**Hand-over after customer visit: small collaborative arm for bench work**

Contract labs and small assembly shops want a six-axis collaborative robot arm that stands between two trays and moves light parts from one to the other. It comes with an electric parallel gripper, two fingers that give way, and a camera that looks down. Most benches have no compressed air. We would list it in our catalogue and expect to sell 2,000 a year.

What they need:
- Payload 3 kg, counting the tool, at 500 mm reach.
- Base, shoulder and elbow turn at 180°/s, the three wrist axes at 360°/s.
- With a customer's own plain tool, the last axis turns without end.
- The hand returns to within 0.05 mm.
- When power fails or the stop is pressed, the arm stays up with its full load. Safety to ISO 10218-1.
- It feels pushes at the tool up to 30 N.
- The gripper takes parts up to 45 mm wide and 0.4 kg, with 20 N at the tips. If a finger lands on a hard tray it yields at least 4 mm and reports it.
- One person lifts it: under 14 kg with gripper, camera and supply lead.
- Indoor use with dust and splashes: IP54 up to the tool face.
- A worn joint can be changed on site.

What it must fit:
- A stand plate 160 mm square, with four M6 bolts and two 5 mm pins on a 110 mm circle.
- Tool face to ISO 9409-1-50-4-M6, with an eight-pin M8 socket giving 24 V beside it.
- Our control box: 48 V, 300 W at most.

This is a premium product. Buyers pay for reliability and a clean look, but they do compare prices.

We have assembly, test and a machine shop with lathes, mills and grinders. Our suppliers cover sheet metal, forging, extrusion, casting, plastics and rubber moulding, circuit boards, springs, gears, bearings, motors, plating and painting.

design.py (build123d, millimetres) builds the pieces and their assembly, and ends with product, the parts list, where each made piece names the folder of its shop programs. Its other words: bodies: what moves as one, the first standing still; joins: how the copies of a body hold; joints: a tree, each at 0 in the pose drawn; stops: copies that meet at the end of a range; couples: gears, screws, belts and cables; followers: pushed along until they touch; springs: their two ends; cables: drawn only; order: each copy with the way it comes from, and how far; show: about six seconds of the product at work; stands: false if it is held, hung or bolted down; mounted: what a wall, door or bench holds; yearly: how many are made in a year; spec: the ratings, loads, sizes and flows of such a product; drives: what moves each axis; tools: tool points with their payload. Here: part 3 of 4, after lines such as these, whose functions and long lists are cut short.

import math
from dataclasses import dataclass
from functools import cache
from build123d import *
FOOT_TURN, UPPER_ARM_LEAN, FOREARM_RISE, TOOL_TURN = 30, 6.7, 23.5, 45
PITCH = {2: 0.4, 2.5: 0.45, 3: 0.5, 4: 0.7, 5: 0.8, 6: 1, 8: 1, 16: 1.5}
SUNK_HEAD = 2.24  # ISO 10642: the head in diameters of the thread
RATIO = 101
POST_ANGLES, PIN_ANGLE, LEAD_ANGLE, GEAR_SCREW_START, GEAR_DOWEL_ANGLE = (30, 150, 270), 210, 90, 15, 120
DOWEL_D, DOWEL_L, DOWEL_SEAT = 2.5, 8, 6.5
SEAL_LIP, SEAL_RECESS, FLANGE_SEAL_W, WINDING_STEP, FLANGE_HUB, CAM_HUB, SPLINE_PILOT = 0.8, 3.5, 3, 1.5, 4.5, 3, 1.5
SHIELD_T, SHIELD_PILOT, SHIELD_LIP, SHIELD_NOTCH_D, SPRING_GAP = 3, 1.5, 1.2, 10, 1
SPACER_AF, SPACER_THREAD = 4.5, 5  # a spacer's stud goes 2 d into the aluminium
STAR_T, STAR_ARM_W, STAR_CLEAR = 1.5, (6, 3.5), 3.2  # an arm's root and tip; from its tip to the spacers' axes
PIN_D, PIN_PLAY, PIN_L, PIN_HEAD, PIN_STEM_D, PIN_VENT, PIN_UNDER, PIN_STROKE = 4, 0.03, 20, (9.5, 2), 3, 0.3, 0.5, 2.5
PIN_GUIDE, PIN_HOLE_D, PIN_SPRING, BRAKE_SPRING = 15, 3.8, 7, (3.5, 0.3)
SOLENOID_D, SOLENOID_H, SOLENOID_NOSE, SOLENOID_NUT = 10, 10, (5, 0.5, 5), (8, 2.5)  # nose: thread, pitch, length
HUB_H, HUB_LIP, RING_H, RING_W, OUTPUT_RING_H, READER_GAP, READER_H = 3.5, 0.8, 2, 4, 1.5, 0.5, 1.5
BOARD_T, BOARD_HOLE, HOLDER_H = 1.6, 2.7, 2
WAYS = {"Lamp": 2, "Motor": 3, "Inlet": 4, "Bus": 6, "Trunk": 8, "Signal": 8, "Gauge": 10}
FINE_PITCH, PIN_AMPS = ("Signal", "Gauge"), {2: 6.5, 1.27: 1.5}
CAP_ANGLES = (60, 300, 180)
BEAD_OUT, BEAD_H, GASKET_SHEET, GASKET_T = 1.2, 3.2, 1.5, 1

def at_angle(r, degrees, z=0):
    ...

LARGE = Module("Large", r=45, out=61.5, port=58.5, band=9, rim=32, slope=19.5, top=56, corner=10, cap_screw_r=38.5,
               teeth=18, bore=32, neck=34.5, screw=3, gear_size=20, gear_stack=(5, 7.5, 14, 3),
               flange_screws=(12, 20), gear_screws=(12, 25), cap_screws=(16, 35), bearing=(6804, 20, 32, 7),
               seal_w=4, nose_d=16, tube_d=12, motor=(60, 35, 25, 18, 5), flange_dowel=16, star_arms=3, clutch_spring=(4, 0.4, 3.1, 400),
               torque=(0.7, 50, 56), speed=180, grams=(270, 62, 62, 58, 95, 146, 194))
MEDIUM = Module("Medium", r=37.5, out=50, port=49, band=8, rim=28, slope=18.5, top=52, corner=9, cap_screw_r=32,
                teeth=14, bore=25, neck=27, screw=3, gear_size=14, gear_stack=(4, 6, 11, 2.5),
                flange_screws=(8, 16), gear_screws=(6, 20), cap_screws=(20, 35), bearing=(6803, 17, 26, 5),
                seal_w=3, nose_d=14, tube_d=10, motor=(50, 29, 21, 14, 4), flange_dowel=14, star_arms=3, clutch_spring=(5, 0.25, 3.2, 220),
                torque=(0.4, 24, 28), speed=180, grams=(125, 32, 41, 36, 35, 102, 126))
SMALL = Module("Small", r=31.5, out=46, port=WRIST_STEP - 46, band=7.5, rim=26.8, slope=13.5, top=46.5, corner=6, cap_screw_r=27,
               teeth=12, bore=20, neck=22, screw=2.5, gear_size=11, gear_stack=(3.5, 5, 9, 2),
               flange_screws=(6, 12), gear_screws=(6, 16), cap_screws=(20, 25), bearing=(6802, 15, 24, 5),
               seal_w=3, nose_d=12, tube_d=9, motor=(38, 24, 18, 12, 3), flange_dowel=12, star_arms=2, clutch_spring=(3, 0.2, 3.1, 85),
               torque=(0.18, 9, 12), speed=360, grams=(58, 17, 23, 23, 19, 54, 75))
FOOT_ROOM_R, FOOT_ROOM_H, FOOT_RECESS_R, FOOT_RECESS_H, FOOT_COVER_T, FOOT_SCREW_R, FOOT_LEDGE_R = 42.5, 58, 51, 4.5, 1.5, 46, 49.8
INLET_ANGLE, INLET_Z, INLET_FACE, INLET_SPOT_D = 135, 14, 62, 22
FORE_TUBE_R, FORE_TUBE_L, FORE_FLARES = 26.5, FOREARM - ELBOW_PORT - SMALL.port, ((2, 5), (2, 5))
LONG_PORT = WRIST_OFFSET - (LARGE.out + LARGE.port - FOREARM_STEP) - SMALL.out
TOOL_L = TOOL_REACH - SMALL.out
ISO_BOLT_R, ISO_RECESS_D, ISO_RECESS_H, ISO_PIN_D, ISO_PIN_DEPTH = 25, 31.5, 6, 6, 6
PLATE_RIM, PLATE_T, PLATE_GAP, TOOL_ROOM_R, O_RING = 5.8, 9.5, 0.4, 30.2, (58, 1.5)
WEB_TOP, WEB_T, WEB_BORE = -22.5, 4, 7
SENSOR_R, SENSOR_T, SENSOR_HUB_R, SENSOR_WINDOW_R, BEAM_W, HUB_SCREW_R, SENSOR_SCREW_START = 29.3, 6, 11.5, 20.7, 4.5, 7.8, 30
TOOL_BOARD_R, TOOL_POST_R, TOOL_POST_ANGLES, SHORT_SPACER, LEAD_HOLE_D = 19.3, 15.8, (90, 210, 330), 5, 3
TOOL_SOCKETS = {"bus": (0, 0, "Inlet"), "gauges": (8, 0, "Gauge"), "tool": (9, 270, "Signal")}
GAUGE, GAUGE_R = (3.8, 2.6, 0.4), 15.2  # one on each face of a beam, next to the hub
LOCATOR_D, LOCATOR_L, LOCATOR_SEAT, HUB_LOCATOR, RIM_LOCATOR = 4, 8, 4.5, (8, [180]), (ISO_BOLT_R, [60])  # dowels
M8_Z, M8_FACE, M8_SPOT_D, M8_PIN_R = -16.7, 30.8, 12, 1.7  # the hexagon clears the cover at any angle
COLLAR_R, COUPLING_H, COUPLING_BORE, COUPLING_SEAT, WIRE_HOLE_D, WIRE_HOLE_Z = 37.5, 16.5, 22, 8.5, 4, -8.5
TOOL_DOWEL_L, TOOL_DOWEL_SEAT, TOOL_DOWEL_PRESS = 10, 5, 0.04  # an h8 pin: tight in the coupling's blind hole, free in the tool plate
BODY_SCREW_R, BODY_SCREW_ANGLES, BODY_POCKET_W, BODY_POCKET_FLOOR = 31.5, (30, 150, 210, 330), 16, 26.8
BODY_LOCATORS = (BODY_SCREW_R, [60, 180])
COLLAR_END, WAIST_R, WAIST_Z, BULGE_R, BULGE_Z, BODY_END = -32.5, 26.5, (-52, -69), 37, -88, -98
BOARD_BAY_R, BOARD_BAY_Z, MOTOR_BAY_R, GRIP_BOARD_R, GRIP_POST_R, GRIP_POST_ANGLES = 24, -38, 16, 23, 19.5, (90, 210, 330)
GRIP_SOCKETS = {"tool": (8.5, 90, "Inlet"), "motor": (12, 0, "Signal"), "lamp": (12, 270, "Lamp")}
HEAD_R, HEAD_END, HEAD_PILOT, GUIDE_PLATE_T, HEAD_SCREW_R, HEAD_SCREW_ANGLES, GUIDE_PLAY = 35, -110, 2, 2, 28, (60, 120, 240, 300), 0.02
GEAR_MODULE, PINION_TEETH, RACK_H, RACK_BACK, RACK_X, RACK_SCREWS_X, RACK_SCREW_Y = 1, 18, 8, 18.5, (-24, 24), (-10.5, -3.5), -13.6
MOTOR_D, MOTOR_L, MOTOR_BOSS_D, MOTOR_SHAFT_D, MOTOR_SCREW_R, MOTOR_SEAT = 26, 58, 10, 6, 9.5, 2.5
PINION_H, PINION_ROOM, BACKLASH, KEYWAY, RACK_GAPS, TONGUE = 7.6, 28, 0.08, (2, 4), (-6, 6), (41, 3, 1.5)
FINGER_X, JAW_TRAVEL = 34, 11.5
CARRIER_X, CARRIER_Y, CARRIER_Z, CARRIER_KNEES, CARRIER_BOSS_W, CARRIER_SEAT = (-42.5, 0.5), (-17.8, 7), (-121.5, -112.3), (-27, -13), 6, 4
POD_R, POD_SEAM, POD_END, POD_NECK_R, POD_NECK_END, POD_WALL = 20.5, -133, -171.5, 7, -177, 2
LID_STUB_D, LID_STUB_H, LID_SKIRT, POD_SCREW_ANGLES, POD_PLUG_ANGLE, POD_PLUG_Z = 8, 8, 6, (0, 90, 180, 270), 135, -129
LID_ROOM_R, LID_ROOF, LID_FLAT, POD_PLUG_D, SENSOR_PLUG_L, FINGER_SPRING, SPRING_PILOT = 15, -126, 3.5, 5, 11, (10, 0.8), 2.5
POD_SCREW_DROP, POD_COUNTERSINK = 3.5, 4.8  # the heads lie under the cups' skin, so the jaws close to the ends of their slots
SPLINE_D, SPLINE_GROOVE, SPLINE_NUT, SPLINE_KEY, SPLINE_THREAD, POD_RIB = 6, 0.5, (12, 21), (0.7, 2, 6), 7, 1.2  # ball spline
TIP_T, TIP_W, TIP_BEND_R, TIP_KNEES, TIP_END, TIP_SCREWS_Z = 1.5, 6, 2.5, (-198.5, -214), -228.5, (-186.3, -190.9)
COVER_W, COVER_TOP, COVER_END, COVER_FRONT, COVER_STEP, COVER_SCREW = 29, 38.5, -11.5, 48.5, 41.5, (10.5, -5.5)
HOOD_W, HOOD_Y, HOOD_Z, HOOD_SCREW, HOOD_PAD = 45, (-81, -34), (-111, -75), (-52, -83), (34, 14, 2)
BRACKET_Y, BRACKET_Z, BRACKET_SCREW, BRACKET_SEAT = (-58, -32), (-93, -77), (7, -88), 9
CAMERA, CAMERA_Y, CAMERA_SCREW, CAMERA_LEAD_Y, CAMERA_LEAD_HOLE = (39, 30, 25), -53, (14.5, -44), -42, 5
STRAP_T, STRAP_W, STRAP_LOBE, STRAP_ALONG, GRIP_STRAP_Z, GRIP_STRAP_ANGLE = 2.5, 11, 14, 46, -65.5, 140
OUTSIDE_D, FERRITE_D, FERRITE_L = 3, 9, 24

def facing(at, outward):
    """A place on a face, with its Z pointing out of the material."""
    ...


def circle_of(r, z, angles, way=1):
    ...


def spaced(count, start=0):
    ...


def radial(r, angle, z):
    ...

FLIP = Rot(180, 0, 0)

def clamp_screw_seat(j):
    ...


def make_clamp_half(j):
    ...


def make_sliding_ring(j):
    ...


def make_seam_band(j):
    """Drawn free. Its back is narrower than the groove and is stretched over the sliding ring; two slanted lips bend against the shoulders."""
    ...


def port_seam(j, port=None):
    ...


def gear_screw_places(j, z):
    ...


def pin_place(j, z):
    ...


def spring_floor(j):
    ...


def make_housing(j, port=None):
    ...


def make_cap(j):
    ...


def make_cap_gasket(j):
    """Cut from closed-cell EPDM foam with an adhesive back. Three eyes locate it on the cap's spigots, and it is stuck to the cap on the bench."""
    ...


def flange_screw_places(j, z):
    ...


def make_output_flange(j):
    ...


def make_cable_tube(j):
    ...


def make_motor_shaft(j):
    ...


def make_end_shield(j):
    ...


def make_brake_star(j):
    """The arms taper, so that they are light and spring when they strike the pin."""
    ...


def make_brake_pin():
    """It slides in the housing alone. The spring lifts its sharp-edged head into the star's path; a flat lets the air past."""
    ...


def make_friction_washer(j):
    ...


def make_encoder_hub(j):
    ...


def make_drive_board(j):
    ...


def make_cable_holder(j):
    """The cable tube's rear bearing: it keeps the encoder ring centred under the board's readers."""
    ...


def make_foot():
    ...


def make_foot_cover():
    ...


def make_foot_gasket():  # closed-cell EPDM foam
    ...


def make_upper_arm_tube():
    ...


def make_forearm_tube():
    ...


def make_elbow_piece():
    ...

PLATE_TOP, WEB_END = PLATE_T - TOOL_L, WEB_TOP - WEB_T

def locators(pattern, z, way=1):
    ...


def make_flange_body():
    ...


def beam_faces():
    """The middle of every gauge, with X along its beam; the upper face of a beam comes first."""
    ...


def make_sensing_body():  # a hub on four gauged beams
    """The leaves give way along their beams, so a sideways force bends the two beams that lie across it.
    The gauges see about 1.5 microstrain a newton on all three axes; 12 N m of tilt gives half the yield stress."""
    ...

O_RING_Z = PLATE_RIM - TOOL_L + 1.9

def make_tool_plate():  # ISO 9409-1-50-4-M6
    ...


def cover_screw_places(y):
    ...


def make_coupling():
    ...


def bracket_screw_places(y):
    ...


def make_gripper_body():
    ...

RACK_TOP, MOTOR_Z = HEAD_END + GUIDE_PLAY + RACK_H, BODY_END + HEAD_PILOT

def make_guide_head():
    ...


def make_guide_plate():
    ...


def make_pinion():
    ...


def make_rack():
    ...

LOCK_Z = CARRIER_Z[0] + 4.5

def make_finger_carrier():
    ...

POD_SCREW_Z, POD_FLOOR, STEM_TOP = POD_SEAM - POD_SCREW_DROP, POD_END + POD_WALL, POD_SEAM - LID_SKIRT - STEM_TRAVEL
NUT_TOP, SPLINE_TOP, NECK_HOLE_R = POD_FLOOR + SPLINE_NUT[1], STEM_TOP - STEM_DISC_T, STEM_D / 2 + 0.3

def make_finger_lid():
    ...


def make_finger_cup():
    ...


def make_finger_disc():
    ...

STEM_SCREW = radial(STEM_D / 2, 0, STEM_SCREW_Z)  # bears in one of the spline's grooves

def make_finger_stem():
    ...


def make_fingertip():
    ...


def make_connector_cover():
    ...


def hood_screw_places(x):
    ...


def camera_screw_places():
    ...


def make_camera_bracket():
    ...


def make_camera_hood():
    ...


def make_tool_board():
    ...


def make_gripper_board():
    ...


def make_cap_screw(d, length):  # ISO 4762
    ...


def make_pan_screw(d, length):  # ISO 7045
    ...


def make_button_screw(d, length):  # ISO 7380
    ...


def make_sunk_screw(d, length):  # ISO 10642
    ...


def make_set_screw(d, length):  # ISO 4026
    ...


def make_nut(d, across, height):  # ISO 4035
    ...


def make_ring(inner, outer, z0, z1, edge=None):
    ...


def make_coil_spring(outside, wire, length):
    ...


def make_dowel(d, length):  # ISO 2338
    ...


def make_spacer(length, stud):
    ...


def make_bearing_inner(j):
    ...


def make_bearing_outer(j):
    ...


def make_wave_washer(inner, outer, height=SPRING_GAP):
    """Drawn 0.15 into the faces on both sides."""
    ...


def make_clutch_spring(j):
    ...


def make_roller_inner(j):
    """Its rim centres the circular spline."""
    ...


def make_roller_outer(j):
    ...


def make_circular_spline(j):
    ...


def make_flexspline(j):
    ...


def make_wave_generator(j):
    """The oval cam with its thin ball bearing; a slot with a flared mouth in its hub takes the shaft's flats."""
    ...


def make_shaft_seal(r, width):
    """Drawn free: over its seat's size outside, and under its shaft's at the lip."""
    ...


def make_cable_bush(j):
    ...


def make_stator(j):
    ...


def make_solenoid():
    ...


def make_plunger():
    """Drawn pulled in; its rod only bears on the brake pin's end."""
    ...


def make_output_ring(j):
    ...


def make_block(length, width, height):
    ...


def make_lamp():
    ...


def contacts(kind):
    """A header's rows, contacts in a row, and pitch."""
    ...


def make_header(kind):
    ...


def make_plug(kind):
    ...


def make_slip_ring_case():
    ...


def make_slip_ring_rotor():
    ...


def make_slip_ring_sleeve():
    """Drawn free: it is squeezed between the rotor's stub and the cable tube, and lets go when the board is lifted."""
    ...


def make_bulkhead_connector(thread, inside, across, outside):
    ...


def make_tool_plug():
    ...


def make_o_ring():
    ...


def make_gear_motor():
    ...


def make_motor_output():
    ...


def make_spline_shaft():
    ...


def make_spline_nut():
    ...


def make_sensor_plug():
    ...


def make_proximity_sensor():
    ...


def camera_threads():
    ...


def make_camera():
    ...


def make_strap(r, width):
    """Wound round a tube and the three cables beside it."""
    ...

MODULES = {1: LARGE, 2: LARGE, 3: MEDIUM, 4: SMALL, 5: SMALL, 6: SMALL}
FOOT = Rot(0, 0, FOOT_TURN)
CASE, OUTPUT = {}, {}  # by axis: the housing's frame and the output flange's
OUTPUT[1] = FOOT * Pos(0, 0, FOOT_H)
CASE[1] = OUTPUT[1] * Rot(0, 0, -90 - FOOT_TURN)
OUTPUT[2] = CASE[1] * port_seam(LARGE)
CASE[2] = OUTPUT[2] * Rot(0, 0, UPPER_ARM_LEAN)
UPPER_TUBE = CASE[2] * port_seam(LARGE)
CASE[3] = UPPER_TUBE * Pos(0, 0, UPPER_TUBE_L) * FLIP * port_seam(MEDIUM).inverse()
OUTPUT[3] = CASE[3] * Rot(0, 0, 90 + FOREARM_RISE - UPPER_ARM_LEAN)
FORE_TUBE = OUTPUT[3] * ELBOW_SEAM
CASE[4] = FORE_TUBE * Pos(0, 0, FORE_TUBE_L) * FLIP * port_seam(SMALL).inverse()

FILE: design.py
OUTPUT[4] = CASE[4] * Rot(0, 0, FOREARM_RISE)
CASE[5] = OUTPUT[4] * port_seam(SMALL, LONG_PORT).inverse()
OUTPUT[5] = CASE[5] * Rot(0, 0, -90)
CASE[6] = OUTPUT[5] * port_seam(SMALL).inverse()
OUTPUT[6] = CASE[6] * Rot(0, 0, 180 + TOOL_TURN)
GRIPPER = OUTPUT[6] * Pos(0, 0, -TOOL_L)
JAWS = [GRIPPER * Rot(0, 0, a) for a in spaced(2)]
PODS = [jaw * Pos(-FINGER_X, 0) for jaw in JAWS]
LIDS = [GRIPPER * Pos(way * FINGER_X, 0) for way in (-1, 1)]
PORTS = {i: LONG_PORT if i == 5 else j.port for i, j in MODULES.items()}
AXES = {j: [i for i in MODULES if MODULES[i] is j] for j in (LARGE, MEDIUM, SMALL)}
CASE_BODY = {1: "shoulder link", 2: "upper arm", 3: "upper arm", 4: "forearm", 5: "wrist link 1", 6: "wrist link 2"}
OUTPUT_BODY = {1: "foot", 2: "shoulder link", 3: "forearm", 4: "wrist link 1", 5: "wrist link 2", 6: "tool"}
SEAMS = {  # frame, body, the copy with the teeth, the copy with the pockets
    LARGE: [(OUTPUT[1], "foot", "Large output flange-1", "Foot-1"),
            (OUTPUT[2], "shoulder link", "Large output flange-2", "Large housing-1"),
            (UPPER_TUBE, "upper arm", "Upper arm tube-1", "Large housing-2")],
    MEDIUM: [(CASE[3] * port_seam(MEDIUM), "upper arm", "Upper arm tube-1", "Medium housing-1"),
             (OUTPUT[3], "forearm", "Medium output flange-1", "Elbow piece-1")],
    SMALL: [(FORE_TUBE, "forearm", "Forearm tube-1", "Elbow piece-1"),
            (CASE[4] * port_seam(SMALL), "forearm", "Forearm tube-1", "Small housing-1"),
            (OUTPUT[4], "wrist link 1", "Small output flange-1", "Long-neck housing-1"),
            (OUTPUT[5], "wrist link 2", "Small output flange-2", "Small housing-2"),
            (OUTPUT[6], "tool", "Small output flange-3", "Flange body-1")]}
TOOL_BOARD, GRIP_BOARD = OUTPUT[6] * Pos(0, 0, WEB_TOP + SHORT_SPACER), GRIPPER * Pos(0, 0, BOARD_BAY_Z + SHORT_SPACER)
SMALL_BOARD_POSTS = [*[TOOL_BOARD * Pos(at_angle(TOOL_POST_R, a)) for a in TOOL_POST_ANGLES], *[GRIP_BOARD * Pos(at_angle(GRIP_POST_R, a)) for a in GRIP_POST_ANGLES]]
LOCATORS = [OUTPUT[6] * p for pattern, z in ((HUB_LOCATOR, WEB_END), (RIM_LOCATOR, PLATE_TOP), (BODY_LOCATORS, -TOOL_L - COUPLING_H)) for p in locators(pattern, z)]
INLET, M8 = FOOT * radial(INLET_FACE, INLET_ANGLE, INLET_Z), OUTPUT[6] * radial(M8_FACE, 270, M8_Z)
ARM_STRAP, GRIP_STRAP = FORE_TUBE * Pos(0, 0, STRAP_ALONG), GRIPPER * Pos(0, 0, GRIP_STRAP_Z) * Rot(0, 0, GRIP_STRAP_ANGLE)
CABLE_TIE, FERRITE = facing((41, -68, 398), (-3, 0, 2)), facing((20, -61, 427), (-2, 0, 3))
FLOOR_PLUGS = [Pos(-150, 100 + 16 * k, 0) for k in range(3)]
FINGER_SPRING_L = LID_ROOF - STEM_TOP


def drive_sockets(j):
    """The trunk, with two contacts a pole, runs from the base connector to the elbow's board."""
    tube, port = "Trunk" if j is LARGE else "Bus", "Bus" if j is SMALL else "Trunk"
    return {"tube": (j.socket_r, 180, tube), "port": (j.socket_r, 0, port), "motor": (j.socket_r, LEAD_ANGLE, "Motor")}


def readers(j):
    """Two opposite heads read the output ring: their mean is free of its run-out."""
    return {"motor": (j.ring_r + RING_W / 2, 270), "output": (j.ring_r - 3, 270), "opposite": (j.ring_r - 3, 90)}


def spots(table, z):
    return [Rot(0, 0, angle) * Pos(r, 0, z) for r, angle, *_ in table.values()]


BOARDS = {**{i: (CASE[i] * Pos(0, 0, j.z_board), drive_sockets(j)) for i, j in MODULES.items()}, "tool": (TOOL_BOARD, TOOL_SOCKETS), "gripper": (GRIP_BOARD, GRIP_SOCKETS)}


def sockets(kind):
    """The board and the place of every socket of one kind."""
    return [(board, frame * place) for board, (frame, table) in BOARDS.items() for place, spot in zip(spots(table, BOARD_T), table.values()) if spot[2] == kind]


def in_sockets(kind, make):
    return at([place for _, place in sockets(kind)], make(kind))


def on(frames, j, piece, places=(Pos(),)):
    """A piece's copies in all joints of one size."""
    return [frames[i] * place * piece for i in AXES[j] for place in places]


def in_all(frames, piece, places):
    return [frames[i] * place * piece for i, j in MODULES.items() for place in places(j)]


def at_seams(j, piece, places=(Pos(),)):
    return [seam[0] * place * piece for seam in SEAMS[j] for place in places]


def at(frames, piece, places=(Pos(),)):
    return [frame * place * piece for frame in frames for place in places]


def both_halves(place=Pos()):
    return [Rot(0, 0, a) * place for a in spaced(2)]


def heights(*levels):
    return [Pos(0, 0, z) for z in levels]


if __name__ == "__main__":
    assembly = Compound(children=[
        FOOT * make_foot(),  # Foot-1
        FOOT * Pos(0, 0, FOOT_RECESS_H - FOOT_COVER_T) * make_foot_cover(),  # Foot cover-1
        FOOT * Pos(0, 0, FOOT_RECESS_H + (GASKET_T - GASKET_SHEET) / 2) * make_foot_gasket(),  # Foot gasket-1
        *at([FOOT], make_pan_screw(3, 8), circle_of(FOOT_SCREW_R, FOOT_RECESS_H - FOOT_COVER_T, spaced(4), -1)),  # Foot cover screw
        INLET * make_bulkhead_connector(16, 7, 18, 14),  # Base connector-1
        *on(CASE, LARGE, make_housing(LARGE)),  # Large housing

        *on(CASE, LARGE, make_cap(LARGE)),  # Large cap
        *on(CASE, LARGE, make_cap_gasket(LARGE), [Location(LARGE.rim_plane.offset(GASKET_T - GASKET_SHEET))]),  # Large cap gasket
        *on(CASE, LARGE, make_pan_screw(LARGE.screw, LARGE.cap_screws[0]), [Pos(LARGE.cap_seat(a)) for a in CAP_ANGLES[:2]]),  # Large cap screw
        *on(CASE, LARGE, make_pan_screw(LARGE.screw, LARGE.cap_screws[1]), [Pos(LARGE.cap_seat(CAP_ANGLES[2]))]),  # Large rear cap screw
        *on(OUTPUT, LARGE, make_output_flange(LARGE)),  # Large output flange
        *on(OUTPUT, LARGE, make_cable_tube(LARGE)),  # Large cable tube
        *on(OUTPUT, LARGE, make_cable_bush(LARGE)),  # Large cable bush
        *on(OUTPUT, LARGE, make_shaft_seal(LARGE.nose_r, FLANGE_SEAL_W), [Pos(0, 0, LARGE.z_spline - SEAL_RECESS + FLANGE_SEAL_W) * FLIP]),  # Large flange seal
        *on(OUTPUT, LARGE, make_cap_screw(LARGE.screw, LARGE.flange_screws[1]), flange_screw_places(LARGE, LARGE.z_disc)),  # Large flange screw
        *on(OUTPUT, LARGE, make_dowel(DOWEL_D, LARGE.flange_dowel), [Pos(LARGE.flange_screw_r, 0, LARGE.z_disc)]),  # Large flange dowel
        *on(OUTPUT, LARGE, make_circular_spline(LARGE)),  # Large circular spline
        *on(OUTPUT, LARGE, make_roller_inner(LARGE)),  # Large output bearing inner ring
        *on(CASE, LARGE, make_roller_outer(LARGE)),  # Large output bearing outer ring
        *on(CASE, LARGE, make_flexspline(LARGE)),  # Large flexspline
        *on(CASE, LARGE, make_wave_generator(LARGE)),  # Large wave generator
        *on(CASE, LARGE, make_cap_screw(LARGE.screw, LARGE.gear_screws[1]), gear_screw_places(LARGE, LARGE.z_roller + 0.5)),  # Large gear screw
        *on(CASE, LARGE, make_shaft_seal(LARGE.shaft_r, LARGE.seal_w), heights(LARGE.z_wall)),  # Large shaft seal
        *on(CASE, LARGE, make_motor_shaft(LARGE)),  # Large motor shaft
        *on(CASE, LARGE, make_bearing_inner(LARGE), heights(LARGE.z_front, LARGE.z_rear)),  # Large bearing inner ring
        *on(CASE, LARGE, make_bearing_outer(LARGE), heights(LARGE.z_front, LARGE.z_rear)),  # Large bearing outer ring
        *on(CASE, LARGE, make_stator(LARGE)),  # Large stator
        *on(CASE, LARGE, make_ring(LARGE.rotor_seat, LARGE.rotor_r, LARGE.z_stack, LARGE.z_stack + LARGE.stack, 0.5)),  # Large rotor
        *on(CASE, LARGE, make_wave_washer(LARGE.shaft_r + 2.2, LARGE.ball_r - 0.1), heights(LARGE.z_rear + LARGE.ball_w)),  # Large preload washer
        *on(CASE, LARGE, make_end_shield(LARGE)),  # Large end shield
        *on(CASE, LARGE, make_spacer(LARGE.spacer, SHIELD_T + SPACER_THREAD), circle_of(LARGE.post_r, LARGE.z_shield + SHIELD_T, POST_ANGLES)),  # Large spacer
        *on(CASE, LARGE, make_friction_washer(LARGE), heights(LARGE.z_brake, LARGE.z_star + STAR_T)),  # Large friction washer
        *on(CASE, LARGE, make_brake_star(LARGE), heights(LARGE.z_star)),  # Large brake star
        *on(CASE, LARGE, make_clutch_spring(LARGE), heights(LARGE.z_spring)),  # Large brake spring washer
        *on(CASE, LARGE, make_encoder_hub(LARGE)),  # Large encoder hub
        *on(CASE, LARGE, make_ring(LARGE.ring_r, LARGE.ring_r + RING_W, LARGE.z_ring - RING_H, LARGE.z_ring, 0.4)),  # Large motor encoder ring
        *on(OUTPUT, LARGE, make_output_ring(LARGE)),  # Large output encoder ring
        *on(CASE, LARGE, make_drive_board(LARGE), heights(LARGE.z_board)),  # Large drive board
        *on(CASE, LARGE, make_cable_holder(LARGE), heights(LARGE.z_parts)),  # Large cable holder
        *at_seams(LARGE, make_clamp_half(LARGE), both_halves()),  # Large clamp half
        *at_seams(LARGE, make_cap_screw(LARGE.screw, 10), both_halves(clamp_screw_seat(LARGE))),  # Large clamp screw
        *at_seams(LARGE, make_sliding_ring(LARGE)),  # Large sliding ring
        *at_seams(LARGE, make_seam_band(LARGE)),  # Large seam band
        *on(CASE, MEDIUM, make_housing(MEDIUM)),  # Medium housing
        *on(CASE, MEDIUM, make_cap(MEDIUM)),  # Medium cap
        *on(CASE, MEDIUM, make_cap_gasket(MEDIUM), [Location(MEDIUM.rim_plane.offset(GASKET_T - GASKET_SHEET))]),  # Medium cap gasket
        *on(CASE, MEDIUM, make_pan_screw(MEDIUM.screw, MEDIUM.cap_screws[0]), [Pos(MEDIUM.cap_seat(a)) for a in CAP_ANGLES[:2]]),  # Medium cap screw
        *on(CASE, MEDIUM, make_pan_screw(MEDIUM.screw, MEDIUM.cap_screws[1]), [Pos(MEDIUM.cap_seat(CAP_ANGLES[2]))]),  # Medium rear cap screw
        *on(OUTPUT, MEDIUM, make_output_flange(MEDIUM)),  # Medium output flange
        *on(OUTPUT, MEDIUM, make_cable_tube(MEDIUM)),  # Medium cable tube
        *on(OUTPUT, MEDIUM, make_cable_bush(MEDIUM)),  # Medium cable bush
        *on(OUTPUT, MEDIUM, make_shaft_seal(MEDIUM.nose_r, FLANGE_SEAL_W), [Pos(0, 0, MEDIUM.z_spline - SEAL_RECESS + FLANGE_SEAL_W) * FLIP]),  # Medium flange seal
        *on(OUTPUT, MEDIUM, make_cap_screw(MEDIUM.screw, MEDIUM.flange_screws[1]), flange_screw_places(MEDIUM, MEDIUM.z_disc)),  # Medium flange screw
        *on(OUTPUT, MEDIUM, make_dowel(DOWEL_D, MEDIUM.flange_dowel), [Pos(MEDIUM.flange_screw_r, 0, MEDIUM.z_disc)]),  # Medium flange dowel
        *on(OUTPUT, MEDIUM, make_circular_spline(MEDIUM)),  # Medium circular spline
        *on(OUTPUT, MEDIUM, make_roller_inner(MEDIUM)),  # Medium output bearing inner ring
        *on(CASE, MEDIUM, make_roller_outer(MEDIUM)),  # Medium output bearing outer ring
        *on(CASE, MEDIUM, make_flexspline(MEDIUM)),  # Medium flexspline
        *on(CASE, MEDIUM, make_wave_generator(MEDIUM)),  # Medium wave generator
        *on(CASE, MEDIUM, make_cap_screw(MEDIUM.screw, MEDIUM.gear_screws[1]), gear_screw_places(MEDIUM, MEDIUM.z_roller + 0.5)),  # Medium gear screw
        *on(CASE, MEDIUM, make_shaft_seal(MEDIUM.shaft_r, MEDIUM.seal_w), heights(MEDIUM.z_wall)),  # Medium shaft seal
        *on(CASE, MEDIUM, make_motor_shaft(MEDIUM)),  # Medium motor shaft
        *on(CASE, MEDIUM, make_bearing_inner(MEDIUM), heights(MEDIUM.z_front, MEDIUM.z_rear)),  # Medium bearing inner ring
        *on(CASE, MEDIUM, make_bearing_outer(MEDIUM), heights(MEDIUM.z_front, MEDIUM.z_rear)),  # Medium bearing outer ring
        *on(CASE, MEDIUM, make_stator(MEDIUM)),  # Medium stator
        *on(CASE, MEDIUM, make_ring(MEDIUM.rotor_seat, MEDIUM.rotor_r, MEDIUM.z_stack, MEDIUM.z_stack + MEDIUM.stack, 0.5)),  # Medium rotor
        *on(CASE, MEDIUM, make_wave_washer(MEDIUM.shaft_r + 2.2, MEDIUM.ball_r - 0.1), heights(MEDIUM.z_rear + MEDIUM.ball_w)),  # Medium preload washer
        *on(CASE, MEDIUM, make_end_shield(MEDIUM)),  # Medium end shield
        *on(CASE, MEDIUM, make_spacer(MEDIUM.spacer, SHIELD_T + SPACER_THREAD), circle_of(MEDIUM.post_r, MEDIUM.z_shield + SHIELD_T, POST_ANGLES)),  # Medium spacer
        *on(CASE, MEDIUM, make_friction_washer(MEDIUM), heights(MEDIUM.z_brake, MEDIUM.z_star + STAR_T)),  # Medium friction washer
        *on(CASE, MEDIUM, make_brake_star(MEDIUM), heights(MEDIUM.z_star)),  # Medium brake star
        *on(CASE, MEDIUM, make_clutch_spring(MEDIUM), heights(MEDIUM.z_spring)),  # Medium brake spring washer
        *on(CASE, MEDIUM, make_encoder_hub(MEDIUM)),  # Medium encoder hub
        *on(CASE, MEDIUM, make_ring(MEDIUM.ring_r, MEDIUM.ring_r + RING_W, MEDIUM.z_ring - RING_H, MEDIUM.z_ring, 0.4)),  # Medium motor encoder ring
        *on(OUTPUT, MEDIUM, make_output_ring(MEDIUM)),  # Medium output encoder ring
        *on(CASE, MEDIUM, make_drive_board(MEDIUM), heights(MEDIUM.z_board)),  # Medium drive board
        *on(CASE, MEDIUM, make_cable_holder(MEDIUM), heights(MEDIUM.z_parts)),  # Medium cable holder
        *at_seams(MEDIUM, make_clamp_half(MEDIUM), both_halves()),  # Medium clamp half
        *at_seams(MEDIUM, make_cap_screw(MEDIUM.screw, 10), both_halves(clamp_screw_seat(MEDIUM))),  # Medium clamp screw
        *at_seams(MEDIUM, make_sliding_ring(MEDIUM)),  # Medium sliding ring
        *at_seams(MEDIUM, make_seam_band(MEDIUM)),  # Medium seam band
        *at([CASE[4], CASE[6]], make_housing(SMALL)),  # Small housing
        CASE[5] * make_housing(SMALL, LONG_PORT),  # Long-neck housing-1
        *on(CASE, SMALL, make_cap(SMALL)),  # Small cap
        *on(CASE, SMALL, make_cap_gasket(SMALL), [Location(SMALL.rim_plane.offset(GASKET_T - GASKET_SHEET))]),  # Small cap gasket
        *on(CASE, SMALL, make_pan_screw(SMALL.screw, SMALL.cap_screws[0]), [Pos(SMALL.cap_seat(a)) for a in CAP_ANGLES[:2]]),  # Small cap screw
        *on(CASE, SMALL, make_pan_screw(SMALL.screw, SMALL.cap_screws[1]), [Pos(SMALL.cap_seat(CAP_ANGLES[2]))]),  # Small rear cap screw
        *on(OUTPUT, SMALL, make_output_flange(SMALL)),  # Small output flange
        *on(OUTPUT, SMALL, make_cable_tube(SMALL)),  # Small cable tube
        *on(OUTPUT, SMALL, make_cable_bush(SMALL)),  # Small cable bush
        *on(OUTPUT, SMALL, make_shaft_seal(SMALL.nose_r, FLANGE_SEAL_W), [Pos(0, 0, SMALL.z_spline - SEAL_RECESS + FLANGE_SEAL_W) * FLIP]),  # Small flange seal
        *on(OUTPUT, SMALL, make_cap_screw(SMALL.screw, SMALL.flange_screws[1]), flange_screw_places(SMALL, SMALL.z_disc)),  # Small flange screw
        *on(OUTPUT, SMALL, make_dowel(DOWEL_D, SMALL.flange_dowel), [Pos(SMALL.flange_screw_r, 0, SMALL.z_disc)]),  # Small flange dowel
        *on(OUTPUT, SMALL, make_circular_spline(SMALL)),  # Small circular spline
        *on(OUTPUT, SMALL, make_roller_inner(SMALL)),  # Small output bearing inner ring
        *on(CASE, SMALL, make_roller_outer(SMALL)),  # Small output bearing outer ring
        *on(CASE, SMALL, make_flexspline(SMALL)),  # Small flexspline
        *on(CASE, SMALL, make_wave_generator(SMALL)),  # Small wave generator
        *on(CASE, SMALL, make_cap_screw(SMALL.screw, SMALL.gear_screws[1]), gear_screw_places(SMALL, SMALL.z_roller + 0.5)),  # Small gear screw
        *on(CASE, SMALL, make_shaft_seal(SMALL.shaft_r, SMALL.seal_w), heights(SMALL.z_wall)),  # Small shaft seal
        *on(CASE, SMALL, make_motor_shaft(SMALL)),  # Small motor shaft
        *on(CASE, SMALL, make_bearing_inner(SMALL), heights(SMALL.z_front, SMALL.z_rear)),  # Small bearing inner ring
        *on(CASE, SMALL, make_bearing_outer(SMALL), heights(SMALL.z_front, SMALL.z_rear)),  # Small bearing outer ring
        *on(CASE, SMALL, make_stator(SMALL)),  # Small stator
        *on(CASE, SMALL, make_ring(SMALL.rotor_seat, SMALL.rotor_r, SMALL.z_stack, SMALL.z_stack + SMALL.stack, 0.5)),  # Small rotor
        *on(CASE, SMALL, make_wave_washer(SMALL.shaft_r + 2.2, SMALL.ball_r - 0.1), heights(SMALL.z_rear + SMALL.ball_w)),  # Small preload washer
        *on(CASE, SMALL, make_end_shield(SMALL)),  # Small end shield
        *on(CASE, SMALL, make_spacer(SMALL.spacer, SHIELD_T + SPACER_THREAD), circle_of(SMALL.post_r, SMALL.z_shield + SHIELD_T, POST_ANGLES)),  # Small spacer
        *on(CASE, SMALL, make_friction_washer(SMALL), heights(SMALL.z_brake, SMALL.z_star + STAR_T)),  # Small friction washer
        *on(CASE, SMALL, make_brake_star(SMALL), heights(SMALL.z_star)),  # Small brake star
        *on(CASE, SMALL, make_clutch_spring(SMALL), heights(SMALL.z_spring)),  # Small brake spring washer
        *on(CASE, SMALL, make_encoder_hub(SMALL)),  # Small encoder hub
        *on(CASE, SMALL, make_ring(SMALL.ring_r, SMALL.ring_r + RING_W, SMALL.z_ring - RING_H, SMALL.z_ring, 0.4)),  # Small motor encoder ring
        *on(OUTPUT, SMALL, make_output_ring(SMALL)),  # Small output encoder ring
        *on(CASE, SMALL, make_drive_board(SMALL), heights(SMALL.z_board)),  # Small drive board
        *on(CASE, SMALL, make_cable_holder(SMALL), heights(SMALL.z_parts)),  # Small cable holder
        *at_seams(SMALL, make_clamp_half(SMALL), both_halves()),  # Small clamp half
        *at_seams(SMALL, make_cap_screw(SMALL.screw, 10), both_halves(clamp_screw_seat(SMALL))),  # Small clamp screw
        *at_seams(SMALL, make_sliding_ring(SMALL)),  # Small sliding ring
        *at_seams(SMALL, make_seam_band(SMALL)),  # Small seam band
        *in_all(CASE, make_dowel(DOWEL_D, DOWEL_L), lambda j: [Pos(at_angle(j.gear_screw_r, GEAR_DOWEL_ANGLE, j.z_wall - DOWEL_L / 2))]),  # Gear dowel
        *in_all(CASE, make_coil_spring(*BRAKE_SPRING, PIN_SPRING), lambda j: [pin_place(j, spring_floor(j))]),  # Brake spring
        *in_all(CASE, make_solenoid(), lambda j: [pin_place(j, j.z_parts)]),  # Brake solenoid
        *in_all(CASE, make_plunger(), lambda j: [pin_place(j, j.z_parts)]),  # Solenoid plunger
        *in_all(CASE, make_nut(SOLENOID_NOSE[0], *SOLENOID_NUT), lambda j: [pin_place(j, j.z_board) * FLIP]),  # Solenoid nut
        *in_all(CASE, make_brake_pin(), lambda j: [pin_place(j, j.z_pin)]),  # Brake pin
        *in_all(CASE, make_block(2.6, 4, READER_H), lambda j: spots(readers(j), j.z_board - READER_H)),  # Encoder reader
        *in_sockets("Trunk", make_header),  # Trunk header
        *in_sockets("Trunk", make_plug),  # Trunk plug
        *in_sockets("Bus", make_header),  # Bus header
        *in_sockets("Bus", make_plug),  # Bus plug
        *in_sockets("Motor", make_header),  # Motor header
        *in_sockets("Motor", make_plug),  # Motor plug
        *in_sockets("Inlet", make_header),  # Inlet header
        *in_sockets("Inlet", make_plug),  # Inlet plug
        *in_sockets("Gauge", make_header),  # Gauge header
        *in_sockets("Gauge", make_plug),  # Gauge plug
        *in_sockets("Signal", make_header),  # Signal header
        *in_sockets("Signal", make_plug),  # Signal plug
        *in_sockets("Lamp", make_header),  # Lamp header
        *in_sockets("Lamp", make_plug),  # Lamp plug
        *in_all(CASE, make_pan_screw(2.5, 5), lambda j: circle_of(j.post_r, j.z_parts, POST_ANGLES)),  # Board screw
        *at(SMALL_BOARD_POSTS, make_pan_screw(2.5, 5), heights(BOARD_T)),  # Board screw
        *at(SMALL_BOARD_POSTS, make_spacer(SHORT_SPACER, SPACER_THREAD), heights(-SHORT_SPACER)),  # Short spacer
        UPPER_TUBE * make_upper_arm_tube(),  # Upper arm tube-1
        OUTPUT[3] * make_elbow_piece(),  # Elbow piece-1
        FORE_TUBE * make_forearm_tube(),  # Forearm tube-1
        CASE[6] * Pos(0, 0, SMALL.z_parts) * make_slip_ring_case(),  # Slip ring case-1
        OUTPUT[6] * Pos(0, 0, SMALL.z_parts) * make_slip_ring_rotor(),  # Slip ring rotor-1
        OUTPUT[6] * make_slip_ring_sleeve(),  # Slip ring sleeve-1
        OUTPUT[6] * make_flange_body(),  # Flange body-1
        OUTPUT[6] * make_sensing_body(),  # Sensing body-1
        *at([OUTPUT[6]], make_block(*GAUGE), beam_faces()),  # Strain gauge
        *at(LOCATORS, make_dowel(LOCATOR_D, LOCATOR_L), heights(-LOCATOR_L / 2)),  # Locating dowel
        *at([OUTPUT[6]], make_button_screw(4, 12), circle_of(HUB_SCREW_R, WEB_TOP, spaced(4, 45))),  # Hub screw
        *at([OUTPUT[6]], make_pan_screw(3, 10), circle_of(ISO_BOLT_R, PLATE_TOP + SENSOR_T, spaced(4, SENSOR_SCREW_START))),  # Sensor screw
        OUTPUT[6] * make_tool_plate(),  # Tool plate-1
        OUTPUT[6] * Pos(0, 0, O_RING_Z) * make_o_ring(),  # O-ring-1
        TOOL_BOARD * make_tool_board(),  # Tool board-1
        M8 * make_bulkhead_connector(8, 7, 10, 6),  # Tool connector-1
        M8 * make_tool_plug(),  # Tool plug-1
        GRIPPER * Pos(0, -ISO_BOLT_R, -TOOL_DOWEL_SEAT) * make_dowel(ISO_PIN_D, TOOL_DOWEL_L),  # Tool dowel-1
        GRIPPER * make_coupling(),  # Coupling-1
        *at([GRIPPER], make_cap_screw(6, 16), circle_of(ISO_BOLT_R, -COUPLING_SEAT, spaced(4, 45), -1)),  # Coupling screw
        GRIPPER * make_connector_cover(),  # Connector cover-1
        *at([GRIPPER], make_button_screw(3, 12), cover_screw_places(COVER_STEP)),  # Cover screw
        GRIPPER * make_gripper_body(),  # Gripper body-1
        *at([GRIPPER], make_cap_screw(5, 25), circle_of(BODY_SCREW_R, COLLAR_END, BODY_SCREW_ANGLES, -1)),  # Body screw
        GRIP_BOARD * make_gripper_board(),  # Gripper board-1
        GRIPPER * Pos(0, -COLLAR_R, -COUPLING_H) * make_lamp(),  # Lamp-1
        GRIPPER * make_guide_head(),  # Guide head-1
        GRIPPER * Pos(0, 0, MOTOR_Z) * make_gear_motor(),  # Gear motor-1
        GRIPPER * Pos(0, 0, MOTOR_Z) * Rot(0, 0, 90) * make_motor_output(),  # Gear motor shaft-1
        *at([GRIPPER], make_cap_screw(3, 6), circle_of(MOTOR_SCREW_R, MOTOR_Z - MOTOR_SEAT, spaced(2), -1)),  # Motor screw
        GRIPPER * Pos(0, 0, RACK_TOP - (RACK_H + PINION_H) / 2) * Rot(0, 0, 90) * make_pinion(),  # Pinion-1
        *at(JAWS, make_rack(), heights(RACK_TOP - RACK_H)),  # Rack
        GRIPPER * Pos(0, 0, HEAD_END - GUIDE_PLATE_T) * make_guide_plate(),  # Guide plate-1
        *at([GRIPPER], make_cap_screw(3, 20), circle_of(HEAD_SCREW_R, HEAD_END - GUIDE_PLATE_T, HEAD_SCREW_ANGLES, -1)),  # Head screw
        *at(JAWS, make_finger_carrier()),  # Finger carrier
        *at(JAWS, make_cap_screw(3, 12), [Pos(x, RACK_SCREW_Y, CARRIER_Z[0] + CARRIER_SEAT) * FLIP for x in RACK_SCREWS_X]),  # Carrier screw
        *at(JAWS, make_cap_screw(4, 6), [facing((-FINGER_X - LID_FLAT - 6, 0, LOCK_Z), (-1, 0, 0))]),  # Lock screw
        *at(LIDS, make_finger_lid()),  # Finger lid
        *at(LIDS, make_proximity_sensor()),  # Proximity sensor
        *at(LIDS, make_sensor_plug(), [radial(POD_R, POD_PLUG_ANGLE, POD_PLUG_Z)]),  # Sensor plug
        *at(PODS, make_finger_cup()),  # Finger cup
        *at(PODS, make_sunk_screw(2, 5), [radial(POD_R + SUNK_HEAD - POD_COUNTERSINK / 2, a, POD_SCREW_Z) for a in POD_SCREW_ANGLES]),  # Cup screw
        *at(PODS, make_coil_spring(*FINGER_SPRING, FINGER_SPRING_L), heights(STEM_TOP)),  # Finger spring
        *at(PODS, make_spline_nut(), heights(POD_FLOOR)),  # Spline nut
        *at(PODS, make_spline_shaft()),  # Spline shaft
        *at(PODS, make_finger_disc()),  # Finger disc
        *at(PODS, make_cap_screw(3, 10), heights(STEM_TOP + SPRING_PILOT)),  # Disc screw
        *at(PODS, make_finger_stem()),  # Finger stem
        *at(PODS, make_set_screw(2.5, 2.5), [STEM_SCREW]),  # Stem screw
        *at(PODS, make_fingertip()),  # Fingertip
        *at(PODS, make_pan_screw(2, 5), [facing((-TIP_T, 0, z), (-1, 0, 0)) for z in TIP_SCREWS_Z]),  # Tip screw
        GRIPPER * make_camera_bracket(),  # Camera bracket-1
        *at([GRIPPER], make_cap_screw(4, 16), bracket_screw_places(BRACKET_Y[1] - BRACKET_SEAT)),  # Bracket screw
        GRIPPER * Pos(0, CAMERA_Y, BRACKET_Z[0]) * make_camera(),  # Camera-1
        *at([GRIPPER], make_cap_screw(3, 16), camera_screw_places()),  # Camera screw
        GRIPPER * make_camera_hood(),  # Camera hood-1
        *at([GRIPPER], make_cap_screw(4, 8), hood_screw_places(HOOD_W / 2 - 0.27)),  # Hood screw
        GRIPPER * Pos(0, CAMERA_LEAD_Y) * make_ring(1.55, CAMERA_LEAD_HOLE / 2 + 0.1, BRACKET_Z[0], HOOD_Z[1]),  # Camera grommet-1
        ARM_STRAP * make_strap(FORE_TUBE_R, STRAP_W),  # Strap-1
        GRIP_STRAP * make_strap(WAIST_R, STRAP_W),  # Strap-2
        CABLE_TIE * make_ring(4.7, 7.5, -6, 6, 0.8),  # Cable tie-1
        FERRITE * make_ring(OUTSIDE_D / 2, FERRITE_D / 2, -FERRITE_L / 2, FERRITE_L / 2, 0.8),  # Ferrite sleeve-1
        *at(FLOOR_PLUGS, make_block(30, 13, 7)),  # Lead plug
    ])


# ================================================================ Product
def copies(name, count, first=1):
    return [f"{name}-{first + k}" for k in range(count)]


def sized(i, kind, count=1):
    """The copies, in axis i, of a piece that comes in three sizes."""
    j = MODULES[i]
    return copies(f"{j.name} {kind}", count, AXES[j].index(i) * count + 1)


def shared(i, name, count=1):
    return copies(name, count, (i - 1) * count + 1)


def fitted(board, part):
    """The headers or the plugs of one board."""
    return [f"{kind} {part}-{k}" for kind in WAYS for k, (owner, _) in enumerate(sockets(kind), 1) if owner == board]


def point(frame, p=(0, 0, 0)):
    return [round(v, 4) for v in (frame * Pos(p)).position]


def way_of(frame, v=(0, 0, 1)):
    return [round(c, 7) for c in ((frame * Pos(v)).position - frame.position).normalized()]


def made(name, material, finish, **more):
    return {name: {"folder": name.lower().replace(" ", "_").replace("-", "_"), "material": material, "finish": finish, **more}}


def bought(name, what, material=None, finish=None, **more):
    return {name: {"bought": what, **({"material": material} if material else {}), **({"finish": finish} if finish else {}), **more}}


def threads(places, d, depth, male=False, pitch=None):
    return [{"male": male, "d": d, "pitch": pitch or PITCH[d], "from": point(p), "to": point(p, (0, 0, -depth))} for p in places]


def put(names, frame, way=(0, 0, 1), travel=130):
    return {"put": names, "from": way_of(frame, way), "travel": travel}


UP, DOWN, OUT, IN = (0, 0, 1), (0, 0, -1), (1, 0, 0), (-1, 0, 0)
ALU, HARD_ALU, STEEL, STAINLESS, RACE = "aluminium 6061-T6", "aluminium 7075-T6", "alloy steel 42CrMo4", "stainless steel 304", "bearing steel 100Cr6"
GREY, BLUE, BLACK, BLACK_PLASTIC, RUBBER = "#7b7a78 paint", "#86b3d1 plastic", "black anodised", "black plastic", "black rubber"
HOUSING = {1: "Large housing-1", 2: "Large housing-2", 3: "Medium housing-1", 4: "Small housing-1", 5: "Long-neck housing-1", 6: "Small housing-2"}
AXIS_NAME = {1: "base", 2: "shoulder", 3: "elbow", 4: "wrist 1", 5: "wrist 2", 6: "wrist 3"}
POSE = {1: FOOT_TURN, 2: 90 + UPPER_ARM_LEAN, 3: FOREARM_RISE - 90 - UPPER_ARM_LEAN, 4: FOREARM_RISE - 90, 5: 90}
LIMIT = {1: 360, 2: 360, 3: 160, 4: 360, 5: 360}

pieces, joins, joints, couples, followers, drives, stops, springs, order = {}, [], [], [], [], [], [], [], []
bodies = {name: [] for name in ("foot", "shoulder link", "upper arm", "forearm", "wrist link 1", "wrist link 2", "tool")}

for j in AXES:
    n, m = j.name, f"M{j.screw}"
    gear = f"strain wave reducer set, hat type, size {j.gear_size}, 200 and 202 teeth"
    roller = f"sealed crossed roller bearing, {2 * j.seat_r:g} outside, for size {j.gear_size}"
    motor = f"frameless servo motor {j.motor[0]} x {j.stack}, 48 V, {j.torque[0]} N m"
    for entry in (
            made(f"{n} housing", "aluminium A380", GREY), made(f"{n} cap", "PC-ABS", BLUE), made(f"{n} cap gasket", "foam", RUBBER),
            made(f"{n} output flange", STEEL, "blackened steel"), made(f"{n} cable tube", STAINLESS, "stainless steel"), made(f"{n} motor shaft", STEEL, "steel"),
            made(f"{n} end shield", ALU, "aluminium"), made(f"{n} brake star", "spring steel", "blackened steel"), made(f"{n} encoder hub", STEEL, "steel"),
            made(f"{n} drive board", "FR4", "green plastic"), made(f"{n} clamp half", HARD_ALU, "aluminium"), made(f"{n} friction washer", "phosphor bronze", "bronze"),
            made(f"{n} sliding ring", "acetal (POM)", "light grey plastic", flexible=True), made(f"{n} seam band", "rubber NBR", RUBBER),
            made(f"{n} cable holder", "PA6", "white plastic"), bought(f"{n} flange dowel", f"ISO2338 {DOWEL_D}x{j.flange_dowel}", finish="stainless steel"),
            bought(f"{n} cap screw", f"ISO7045 {m}x{j.cap_screws[0]}", finish="stainless steel"),
            bought(f"{n} rear cap screw", f"ISO7045 {m}x{j.cap_screws[1]}", finish="stainless steel"),
            bought(f"{n} flange screw", f"ISO4762 {m}x{j.flange_screws[1]}"), bought(f"{n} gear screw", f"ISO4762 {m}x{j.gear_screws[1]}"),
            bought(f"{n} clamp screw", f"ISO4762 {m}x10"), bought(f"{n} cable bush", f"grommet bush for a {j.tube_d - 2} bore", "TPU", BLACK_PLASTIC),
            bought(f"{n} flange seal", f"shaft seal {j.nose_d} x {j.nose_d + 6} x 3", "rubber NBR", RUBBER),
            bought(f"{n} shaft seal", f"shaft seal {j.bearing[1]} x {j.bearing[1] + 6} x {j.seal_w}", "rubber NBR", RUBBER),
            *[bought(f"{n} {kind}", gear, STEEL, "steel", grams=grams) for kind, grams in zip(("circular spline", "flexspline", "wave generator"), j.grams[2:])],
            bought(f"{n} output bearing inner ring", roller, RACE, "steel", grams=j.grams[5], threads=threads(flange_screw_places(j, j.z_roller), j.screw, j.gear_stack[2])),
            bought(f"{n} output bearing outer ring", roller, RACE, "steel", grams=j.grams[6]),
            bought(f"{n} bearing inner ring", f"BEARING {j.bearing[0]}"), bought(f"{n} bearing outer ring", f"BEARING {j.bearing[0]}"),
            bought(f"{n} stator", motor, "electrical steel M270-35A", "copper", grams=j.grams[0]), bought(f"{n} rotor", motor, "steel C45", "blackened steel", grams=j.grams[1]),
            bought(f"{n} preload washer", f"wave washer for a {j.bearing[2]} bore, three waves, 0.3 thick, 1.7 high", "spring steel", "steel", flexible=True),
            bought(f"{n} brake spring washer", "nested wave spring for a {:g} shaft, {} turns of {} strip, {} high, {} N as fitted".format(2 * j.step_r, *j.clutch_spring),
                   "spring steel", "steel", flexible=True),
            bought(f"{n} spacer", f"hexagon male-female spacer M2.5 x {j.spacer}, {SPACER_AF} across flats, stud {SHIELD_T + SPACER_THREAD}", "stainless steel 303", "steel",
                   threads=threads([Pos()], 2.5, SHIELD_T + SPACER_THREAD, True) + threads(heights(j.spacer), 2.5, 4.2)),
            bought(f"{n} motor encoder ring", f"magnetic encoder ring {2 * (j.ring_r + RING_W):g}, incremental", "stainless steel 430", "blackened steel"),
            bought(f"{n} output encoder ring", f"magnetic encoder ring for a {j.tube_d} tube, absolute", "stainless steel 430", "blackened steel")):
        pieces |= entry

SOLENOID = "tubular push solenoid 10 x 10 with conical pole, 12 V 1 W, 48 V at 5% duty"
GEAR_MOTOR = "DC gear motor 26, 24 V 10 W, 80 rpm, 0.6 N m, with encoder and 1.5 W holding brake"
BALL_SPLINE = "miniature ball spline 6, preloaded, keyed nut 12 x 21, shaft with one tapped end"
for entry in (
        made("Foot", ALU, "aluminium"), made("Foot cover", "aluminium 5052-H32", "aluminium"), made("Foot gasket", "foam", RUBBER),
        made("Long-neck housing", "aluminium A356", GREY),
        made("Upper arm tube", ALU, "aluminium"), made("Elbow piece", "aluminium A356", GREY), made("Forearm tube", ALU, "aluminium"),
        made("Brake pin", STEEL, "steel"), made("Brake spring", "spring steel", "steel"), made("Flange body", ALU, "aluminium"),
        made("Sensing body", HARD_ALU, "aluminium"), made("Tool plate", HARD_ALU, "aluminium"), made("Tool board", "FR4", "green plastic"),
        made("Coupling", ALU, BLACK), made("Connector cover", "ABS", BLACK_PLASTIC), made("Gripper body", ALU, BLACK), made("Gripper board", "FR4", "green plastic"),
        made("Guide head", ALU, BLACK), made("Pinion", STEEL, "steel"), made("Rack", STEEL, "steel"), made("Guide plate", "spring steel", "blackened steel"),
        made("Finger carrier", ALU, "grey anodised"), made("Finger lid", ALU, BLACK), made("Finger cup", "ABS", BLACK_PLASTIC),
        made("Finger spring", "spring steel", "steel"), made("Finger stem", ALU, BLACK), made("Fingertip", "stainless steel 420", "stainless steel"),
        made("Finger disc", ALU, "aluminium"), made("Camera bracket", ALU, BLACK), made("Camera hood", "ABS", BLACK_PLASTIC),
        *[bought(name, what, finish="stainless steel") for name, what in {
            "Foot cover screw": "ISO7045 M3x8", "Gear dowel": "ISO2338 2.5x8", "Locating dowel": "ISO2338 4x8", "Board screw": "ISO7045 M2.5x5",
            "Hub screw": "ISO7380 M4x12", "Sensor screw": "ISO7045 M3x10", "Tool dowel": "ISO2338 6x10", "Coupling screw": "ISO4762 M6x16",
            "Cover screw": "ISO7380 M3x12", "Body screw": "ISO4762 M5x25", "Motor screw": "ISO4762 M3x6", "Carrier screw": "ISO4762 M3x12",
            "Lock screw": "ISO4762 M4x6", "Cup screw": "ISO10642 M2x5", "Tip screw": "ISO7045 M2x5", "Bracket screw": "ISO4762 M4x16",
            "Camera screw": "ISO4762 M3x16", "Hood screw": "ISO4762 M4x8", "Disc screw": "ISO4762 M3x10", "Stem screw": "ISO4026 M2.5x2.5",
            "Solenoid nut": "ISO4035 M5x0.5"}.items()],
        bought("Head screw", "ISO4762 M3x20", finish="blackened steel"), bought("O-ring", "ORING {}x{}".format(*O_RING)),
        bought("Base connector", "M16 bulkhead connector, 48 V 16 A, a bus pair and two stop lines", "brass C360", "chrome", grams=30, threads=threads([Pos()], 16, 7, True)),
        bought("Tool connector", "M8 bulkhead connector, 8 pins, 24 V 1.5 A", "brass C360", "chrome", grams=5, threads=threads([Pos()], 8, 7, True)),
        bought("Tool plug", "M8 angled plug, 8 pins, keyed", "TPU", BLACK_PLASTIC, grams=3),
        bought("Brake solenoid", SOLENOID, "steel C45", "zinc steel", grams=5, threads=threads([Pos()], SOLENOID_NOSE[0], SOLENOID_NOSE[2], True, SOLENOID_NOSE[1])),
        bought("Solenoid plunger", SOLENOID, "steel C45", "steel"),
        bought("Encoder reader", "magnetic encoder read head, 3.3 V, serial output", "PBT-GF30", BLACK_PLASTIC, grams=0.1),
        *[bought(f"{kind} {part}", f"keyed {ways}-way {contacts(kind)[2]} mm {what}, {PIN_AMPS[contacts(kind)[2]]} A a pin", "PA6", "white plastic", grams=grams)
          for kind, ways in WAYS.items() for part, what, grams in (("header", "header, top entry, 2.4 mm tails", 0.5), ("plug", "crimp plug", 0.4))],
        bought("Short spacer", "hexagon male-female spacer M2.5 x 5", "stainless steel 303", "steel",
               threads=threads([Pos()], 2.5, SPACER_THREAD, True) + threads(heights(SHORT_SPACER), 2.5, 4.2)),
        bought("Slip ring case", "capsule slip ring, 4 ways, 48 V 2 A", "PBT-GF30", BLACK_PLASTIC, grams=3),
        bought("Slip ring rotor", "capsule slip ring, 4 ways, 48 V 2 A", "PBT-GF30", "brass", grams=2),
        bought("Slip ring sleeve", "silicone tube 4 x 1.6, 4.5 long", "silicone", RUBBER),
        bought("Strain gauge", "foil strain gauge, 1 kOhm, compensated for aluminium", "phenolic laminate", "orange plastic", grams=0.02),
        bought("Lamp", "blue LED indicator, half round 8 x 4, 3 V 10 mA", "PC", "#2f6bff plastic", grams=0.3),
        bought("Gear motor", GEAR_MOTOR, "steel C45", "steel", grams=135,
               threads=threads(circle_of(MOTOR_SCREW_R, 0, spaced(2), -1), 3, 5)),
        bought("Gear motor shaft", GEAR_MOTOR, "steel C45", "steel", grams=5),
        bought("Spline nut", BALL_SPLINE, RACE, "steel"), bought("Spline shaft", BALL_SPLINE, RACE, "steel", threads=threads(heights(SPLINE_TOP), 3, SPLINE_THREAD)),
        bought("Proximity sensor", "infrared proximity sensor module, 5 V", "ABS", BLACK_PLASTIC, grams=3),
        bought("Sensor plug", "angled sensor plug, 4 pins, keyed", "PA6", BLACK_PLASTIC, grams=2),
        bought("Camera", "USB stereo depth camera, 5 V 2 W", ALU, BLACK, grams=55, threads=threads(camera_threads(), 3, 5)),
        bought("Strap", "hook-and-loop strap 11 wide", "fabric", RUBBER), bought("Cable tie", "hook-and-loop cable tie 12 wide", "fabric", RUBBER),
        bought("Ferrite sleeve", "sheathed ferrite sleeve for a 3 mm cable", "PVC", BLACK_PLASTIC, grams=4),
        bought("Camera grommet", "slit sleeve grommet 3 x 5", "rubber NBR", RUBBER), bought("Lead plug", "USB-A plug", "PVC", BLACK_PLASTIC, grams=6)):
    pieces |= entry

# ---- The six joints: what each link carries, what holds it, and how a joint goes together
# The wave springs press with 400, 220 and 85 N. The bronze washers are greased with MoS2 paste (friction 0.06 to 0.10).
# At 0.06, and with no help from the gears' friction, the joints hold 56, 27 and 9 N m, against 35, 17 and 5 from weight and payload.
# At 0.10, and with 30% lost in the gears, they slip at 134, 64 and 22 N m, under the gears' momentary limits of about 190, 70 and 25.
# Rotor and both bearings are pressed on the bare shaft, the bearings by their inner rings; the front one then passes the stator's bore and is bonded in its seat.
# The encoder hub is pressed on to its lip while an anvil backs the shaft's bare nose; its loosest fit holds twice the spring's force.
# The wave generator clears the seal's track, turns freely on its pilot until the dogs drop over the flats, and is then pressed home against an anvil at the hub.
# "rated" is what a motor bears for good; a gear's life goes by the mean torque of the work cycle, which the controller limits.
# Gear, flange and clamp screws are class 12.9; these, the spacers and the gripper's screws go in with thread locker, but those that bear on ABS have a dry nylon patch.
# The cap screws are the sealing kind, with an O-ring under the head
# The cable tube is ground precision tube, h8, and is centred in a fixture while its bond cures; the board centres on it before its screws are tightened.
for i, j in MODULES.items():
    one = lambda kind: sized(i, kind)[0]
    case, name, housing, rotor, brake = CASE[i], AXIS_NAME[i], HOUSING[i], f"{AXIS_NAME[i]} rotor", f"{AXIS_NAME[i]} brake pin"
    inner, outer, washers = (sized(i, kind, 2) for kind in ("bearing inner ring", "bearing outer ring", "friction washer"))
    gear_screws, flange_screws = sized(i, "gear screw", j.gear_screws[0]), sized(i, "flange screw", j.flange_screws[0])
    read_heads, headers, board_screws = shared(i, "Encoder reader", 3), fitted(i, "header"), shared(i, "Board screw", 3)
    solenoid, plunger, nut, pin, spring, gear_dowel = (f"{kind}-{i}" for kind in ("Brake solenoid", "Solenoid plunger", "Solenoid nut", "Brake pin", "Brake spring", "Gear dowel"))
    shaft, flange, board, holder, flange_dowel = map(one, ("motor shaft", "output flange", "drive board", "cable holder", "flange dowel"))
    bodies[CASE_BODY[i]] += [housing, *map(one, ("cap", "cap gasket", "rear cap screw", "output bearing outer ring", "flexspline", "shaft seal", "stator",
                                                 "preload washer", "end shield", "drive board")), *sized(i, "cap screw", 2), *gear_screws, *outer,
                             *sized(i, "spacer", 3), *read_heads, *headers, *fitted(i, "plug"), *board_screws, solenoid, nut, holder, spring, gear_dowel]
    bodies[OUTPUT_BODY[i]] += [*map(one, ("output flange", "cable tube", "cable bush", "flange seal", "circular spline", "output bearing inner ring", "output encoder ring")),
                               *flange_screws, flange_dowel]
    bodies[rotor] = [*map(one, ("motor shaft", "wave generator", "rotor", "brake spring washer", "encoder hub", "motor encoder ring")), *inner, *washers]
    release = f"{name} brake release"
    bodies[brake], bodies[release], bodies[f"{name} brake star"] = [pin], [plunger], [one("brake star")]
    joins += [*[[c, housing, "press"] for c in (one("shaft seal"), gear_dowel)], *[[c, housing, "glue"] for c in (outer[0], one("stator"))],
              *[[c, shaft, "press"] for c in (*inner, one("rotor"), one("wave generator"), one("encoder hub"))], [one("motor encoder ring"), one("encoder hub"), "glue"],
              [one("flange seal"), flange, "press"], [flange_dowel, flange, "press"], [one("cable tube"), flange, "glue"], [one("output encoder ring"), one("cable tube"), "glue"],
              *[[c, board, "solder"] for c in (*read_heads, *headers, solenoid)], [holder, board, "glue"], [one("cable bush"), flange, "press"],
              [one("cap gasket"), one("cap"), "glue"]]
    # The first two housings turn on their own outputs; the flexspline stands with the housing and the circular spline is the output
    parent, child = (OUTPUT_BODY[i], CASE_BODY[i]) if i < 3 else (CASE_BODY[i], OUTPUT_BODY[i])
    line = {"at": point(case, (0, 0, j.z_roller + 5)), "axis": way_of(case)}
    joints.insert(i - 1, {"name": name, "type": "hinge", "on": parent, "moves": child, **line, **({"range": [-LIMIT[i] - POSE[i], LIMIT[i] - POSE[i]]} if i in LIMIT else {})})
    joints += [{"name": rotor, "type": "hinge", "on": CASE_BODY[i], "moves": rotor, **line},
               {"name": f"{name} brake slip", "type": "hinge", "on": rotor, "moves": f"{name} brake star", **line, "at": point(case, (0, 0, j.z_star + STAR_T / 2)),
                "holds_by": [washers[1], one("brake star")]},
               {"name": brake, "type": "slide", "on": CASE_BODY[i], "moves": brake, "at": point(case * pin_place(j, j.z_shield)), "axis": way_of(case), "range": [0, PIN_STROKE]},
               {"name": release, "type": "slide", "on": CASE_BODY[i], "moves": release, "at": point(case * pin_place(j, j.z_parts)), "axis": way_of(case), "range": [0, PIN_STROKE]}]
    followers.append({"joint": brake, "between": [pin, plunger], "toward": 1})
    couples.append({"follows": rotor, "drive": name, "ratio": -RATIO if i < 3 else RATIO, "between": [one("wave generator"), one("circular spline")], "unit": True})
    drives.insert(i - 1, {"joint": name, "by": [one("stator"), one("rotor")], "rated": j.torque[1], "peak": j.torque[2], "speed": j.speed, "brake": True})
    drives.append({"joint": release, "by": [solenoid, plunger], "rated": 1, "peak": 1.5, "speed": 100})
    stops += [{"joint": release, "at": end, "between": [plunger, solenoid]} for end in (0, PIN_STROKE)]
    springs.append({"copy": spring, "from": [CASE_BODY[i], point(case * pin_place(j, spring_floor(j)))], "to": [brake, point(case * pin_place(j, spring_floor(j) + PIN_SPRING))]})
    front, rear = (lambda *names, way=way: put(list(names), case, way) for way in (DOWN, UP))
    order += [{"group": f"{name} shaft", "steps": [{"put": [shaft]}, rear(one("rotor")), front(inner[0], outer[0]), rear(inner[1], outer[1])]},
              {"group": f"{name} flange", "steps": [{"put": [flange]}, rear(one("flange seal"), flange_dowel), rear(one("cable tube")), front(one("cable bush"))]},
              {"group": f"{name} board", "steps": [{"put": [board]}, front(*read_heads), rear(*headers), rear(holder), rear(solenoid, plunger), front(nut)]},
              {"group": f"{name} cap", "steps": [{"put": [one("cap")]}, front(one("cap gasket"))]},
              {"group": f"{name} joint", "steps": [
                  {"put": [housing]}, front(one("shaft seal"), gear_dowel), rear(one("stator")), rear(f"@{name} shaft"),
                  rear(one("preload washer")), rear(one("end shield")), rear(*sized(i, "spacer", 3)),
                  rear(spring), rear(pin), rear(washers[0]), rear(one("brake star")), rear(washers[1]), rear(one("brake spring washer")), rear(one("encoder hub")),
                  front(one("flexspline")), front(one("output bearing inner ring"), one("output bearing outer ring")), front(*gear_screws),
                  front(one("wave generator")), front(one("circular spline")), front(f"@{name} flange"), front(*flange_screws),
                  rear(one("motor encoder ring")), rear(one("output encoder ring")), rear(f"@{name} board"), rear(*board_screws),
                  *([rear("Slip ring sleeve-1"), rear("Slip ring case-1", "Slip ring rotor-1")] if i == 6 else [])]}]

# ---- The ten seams
closing = {}
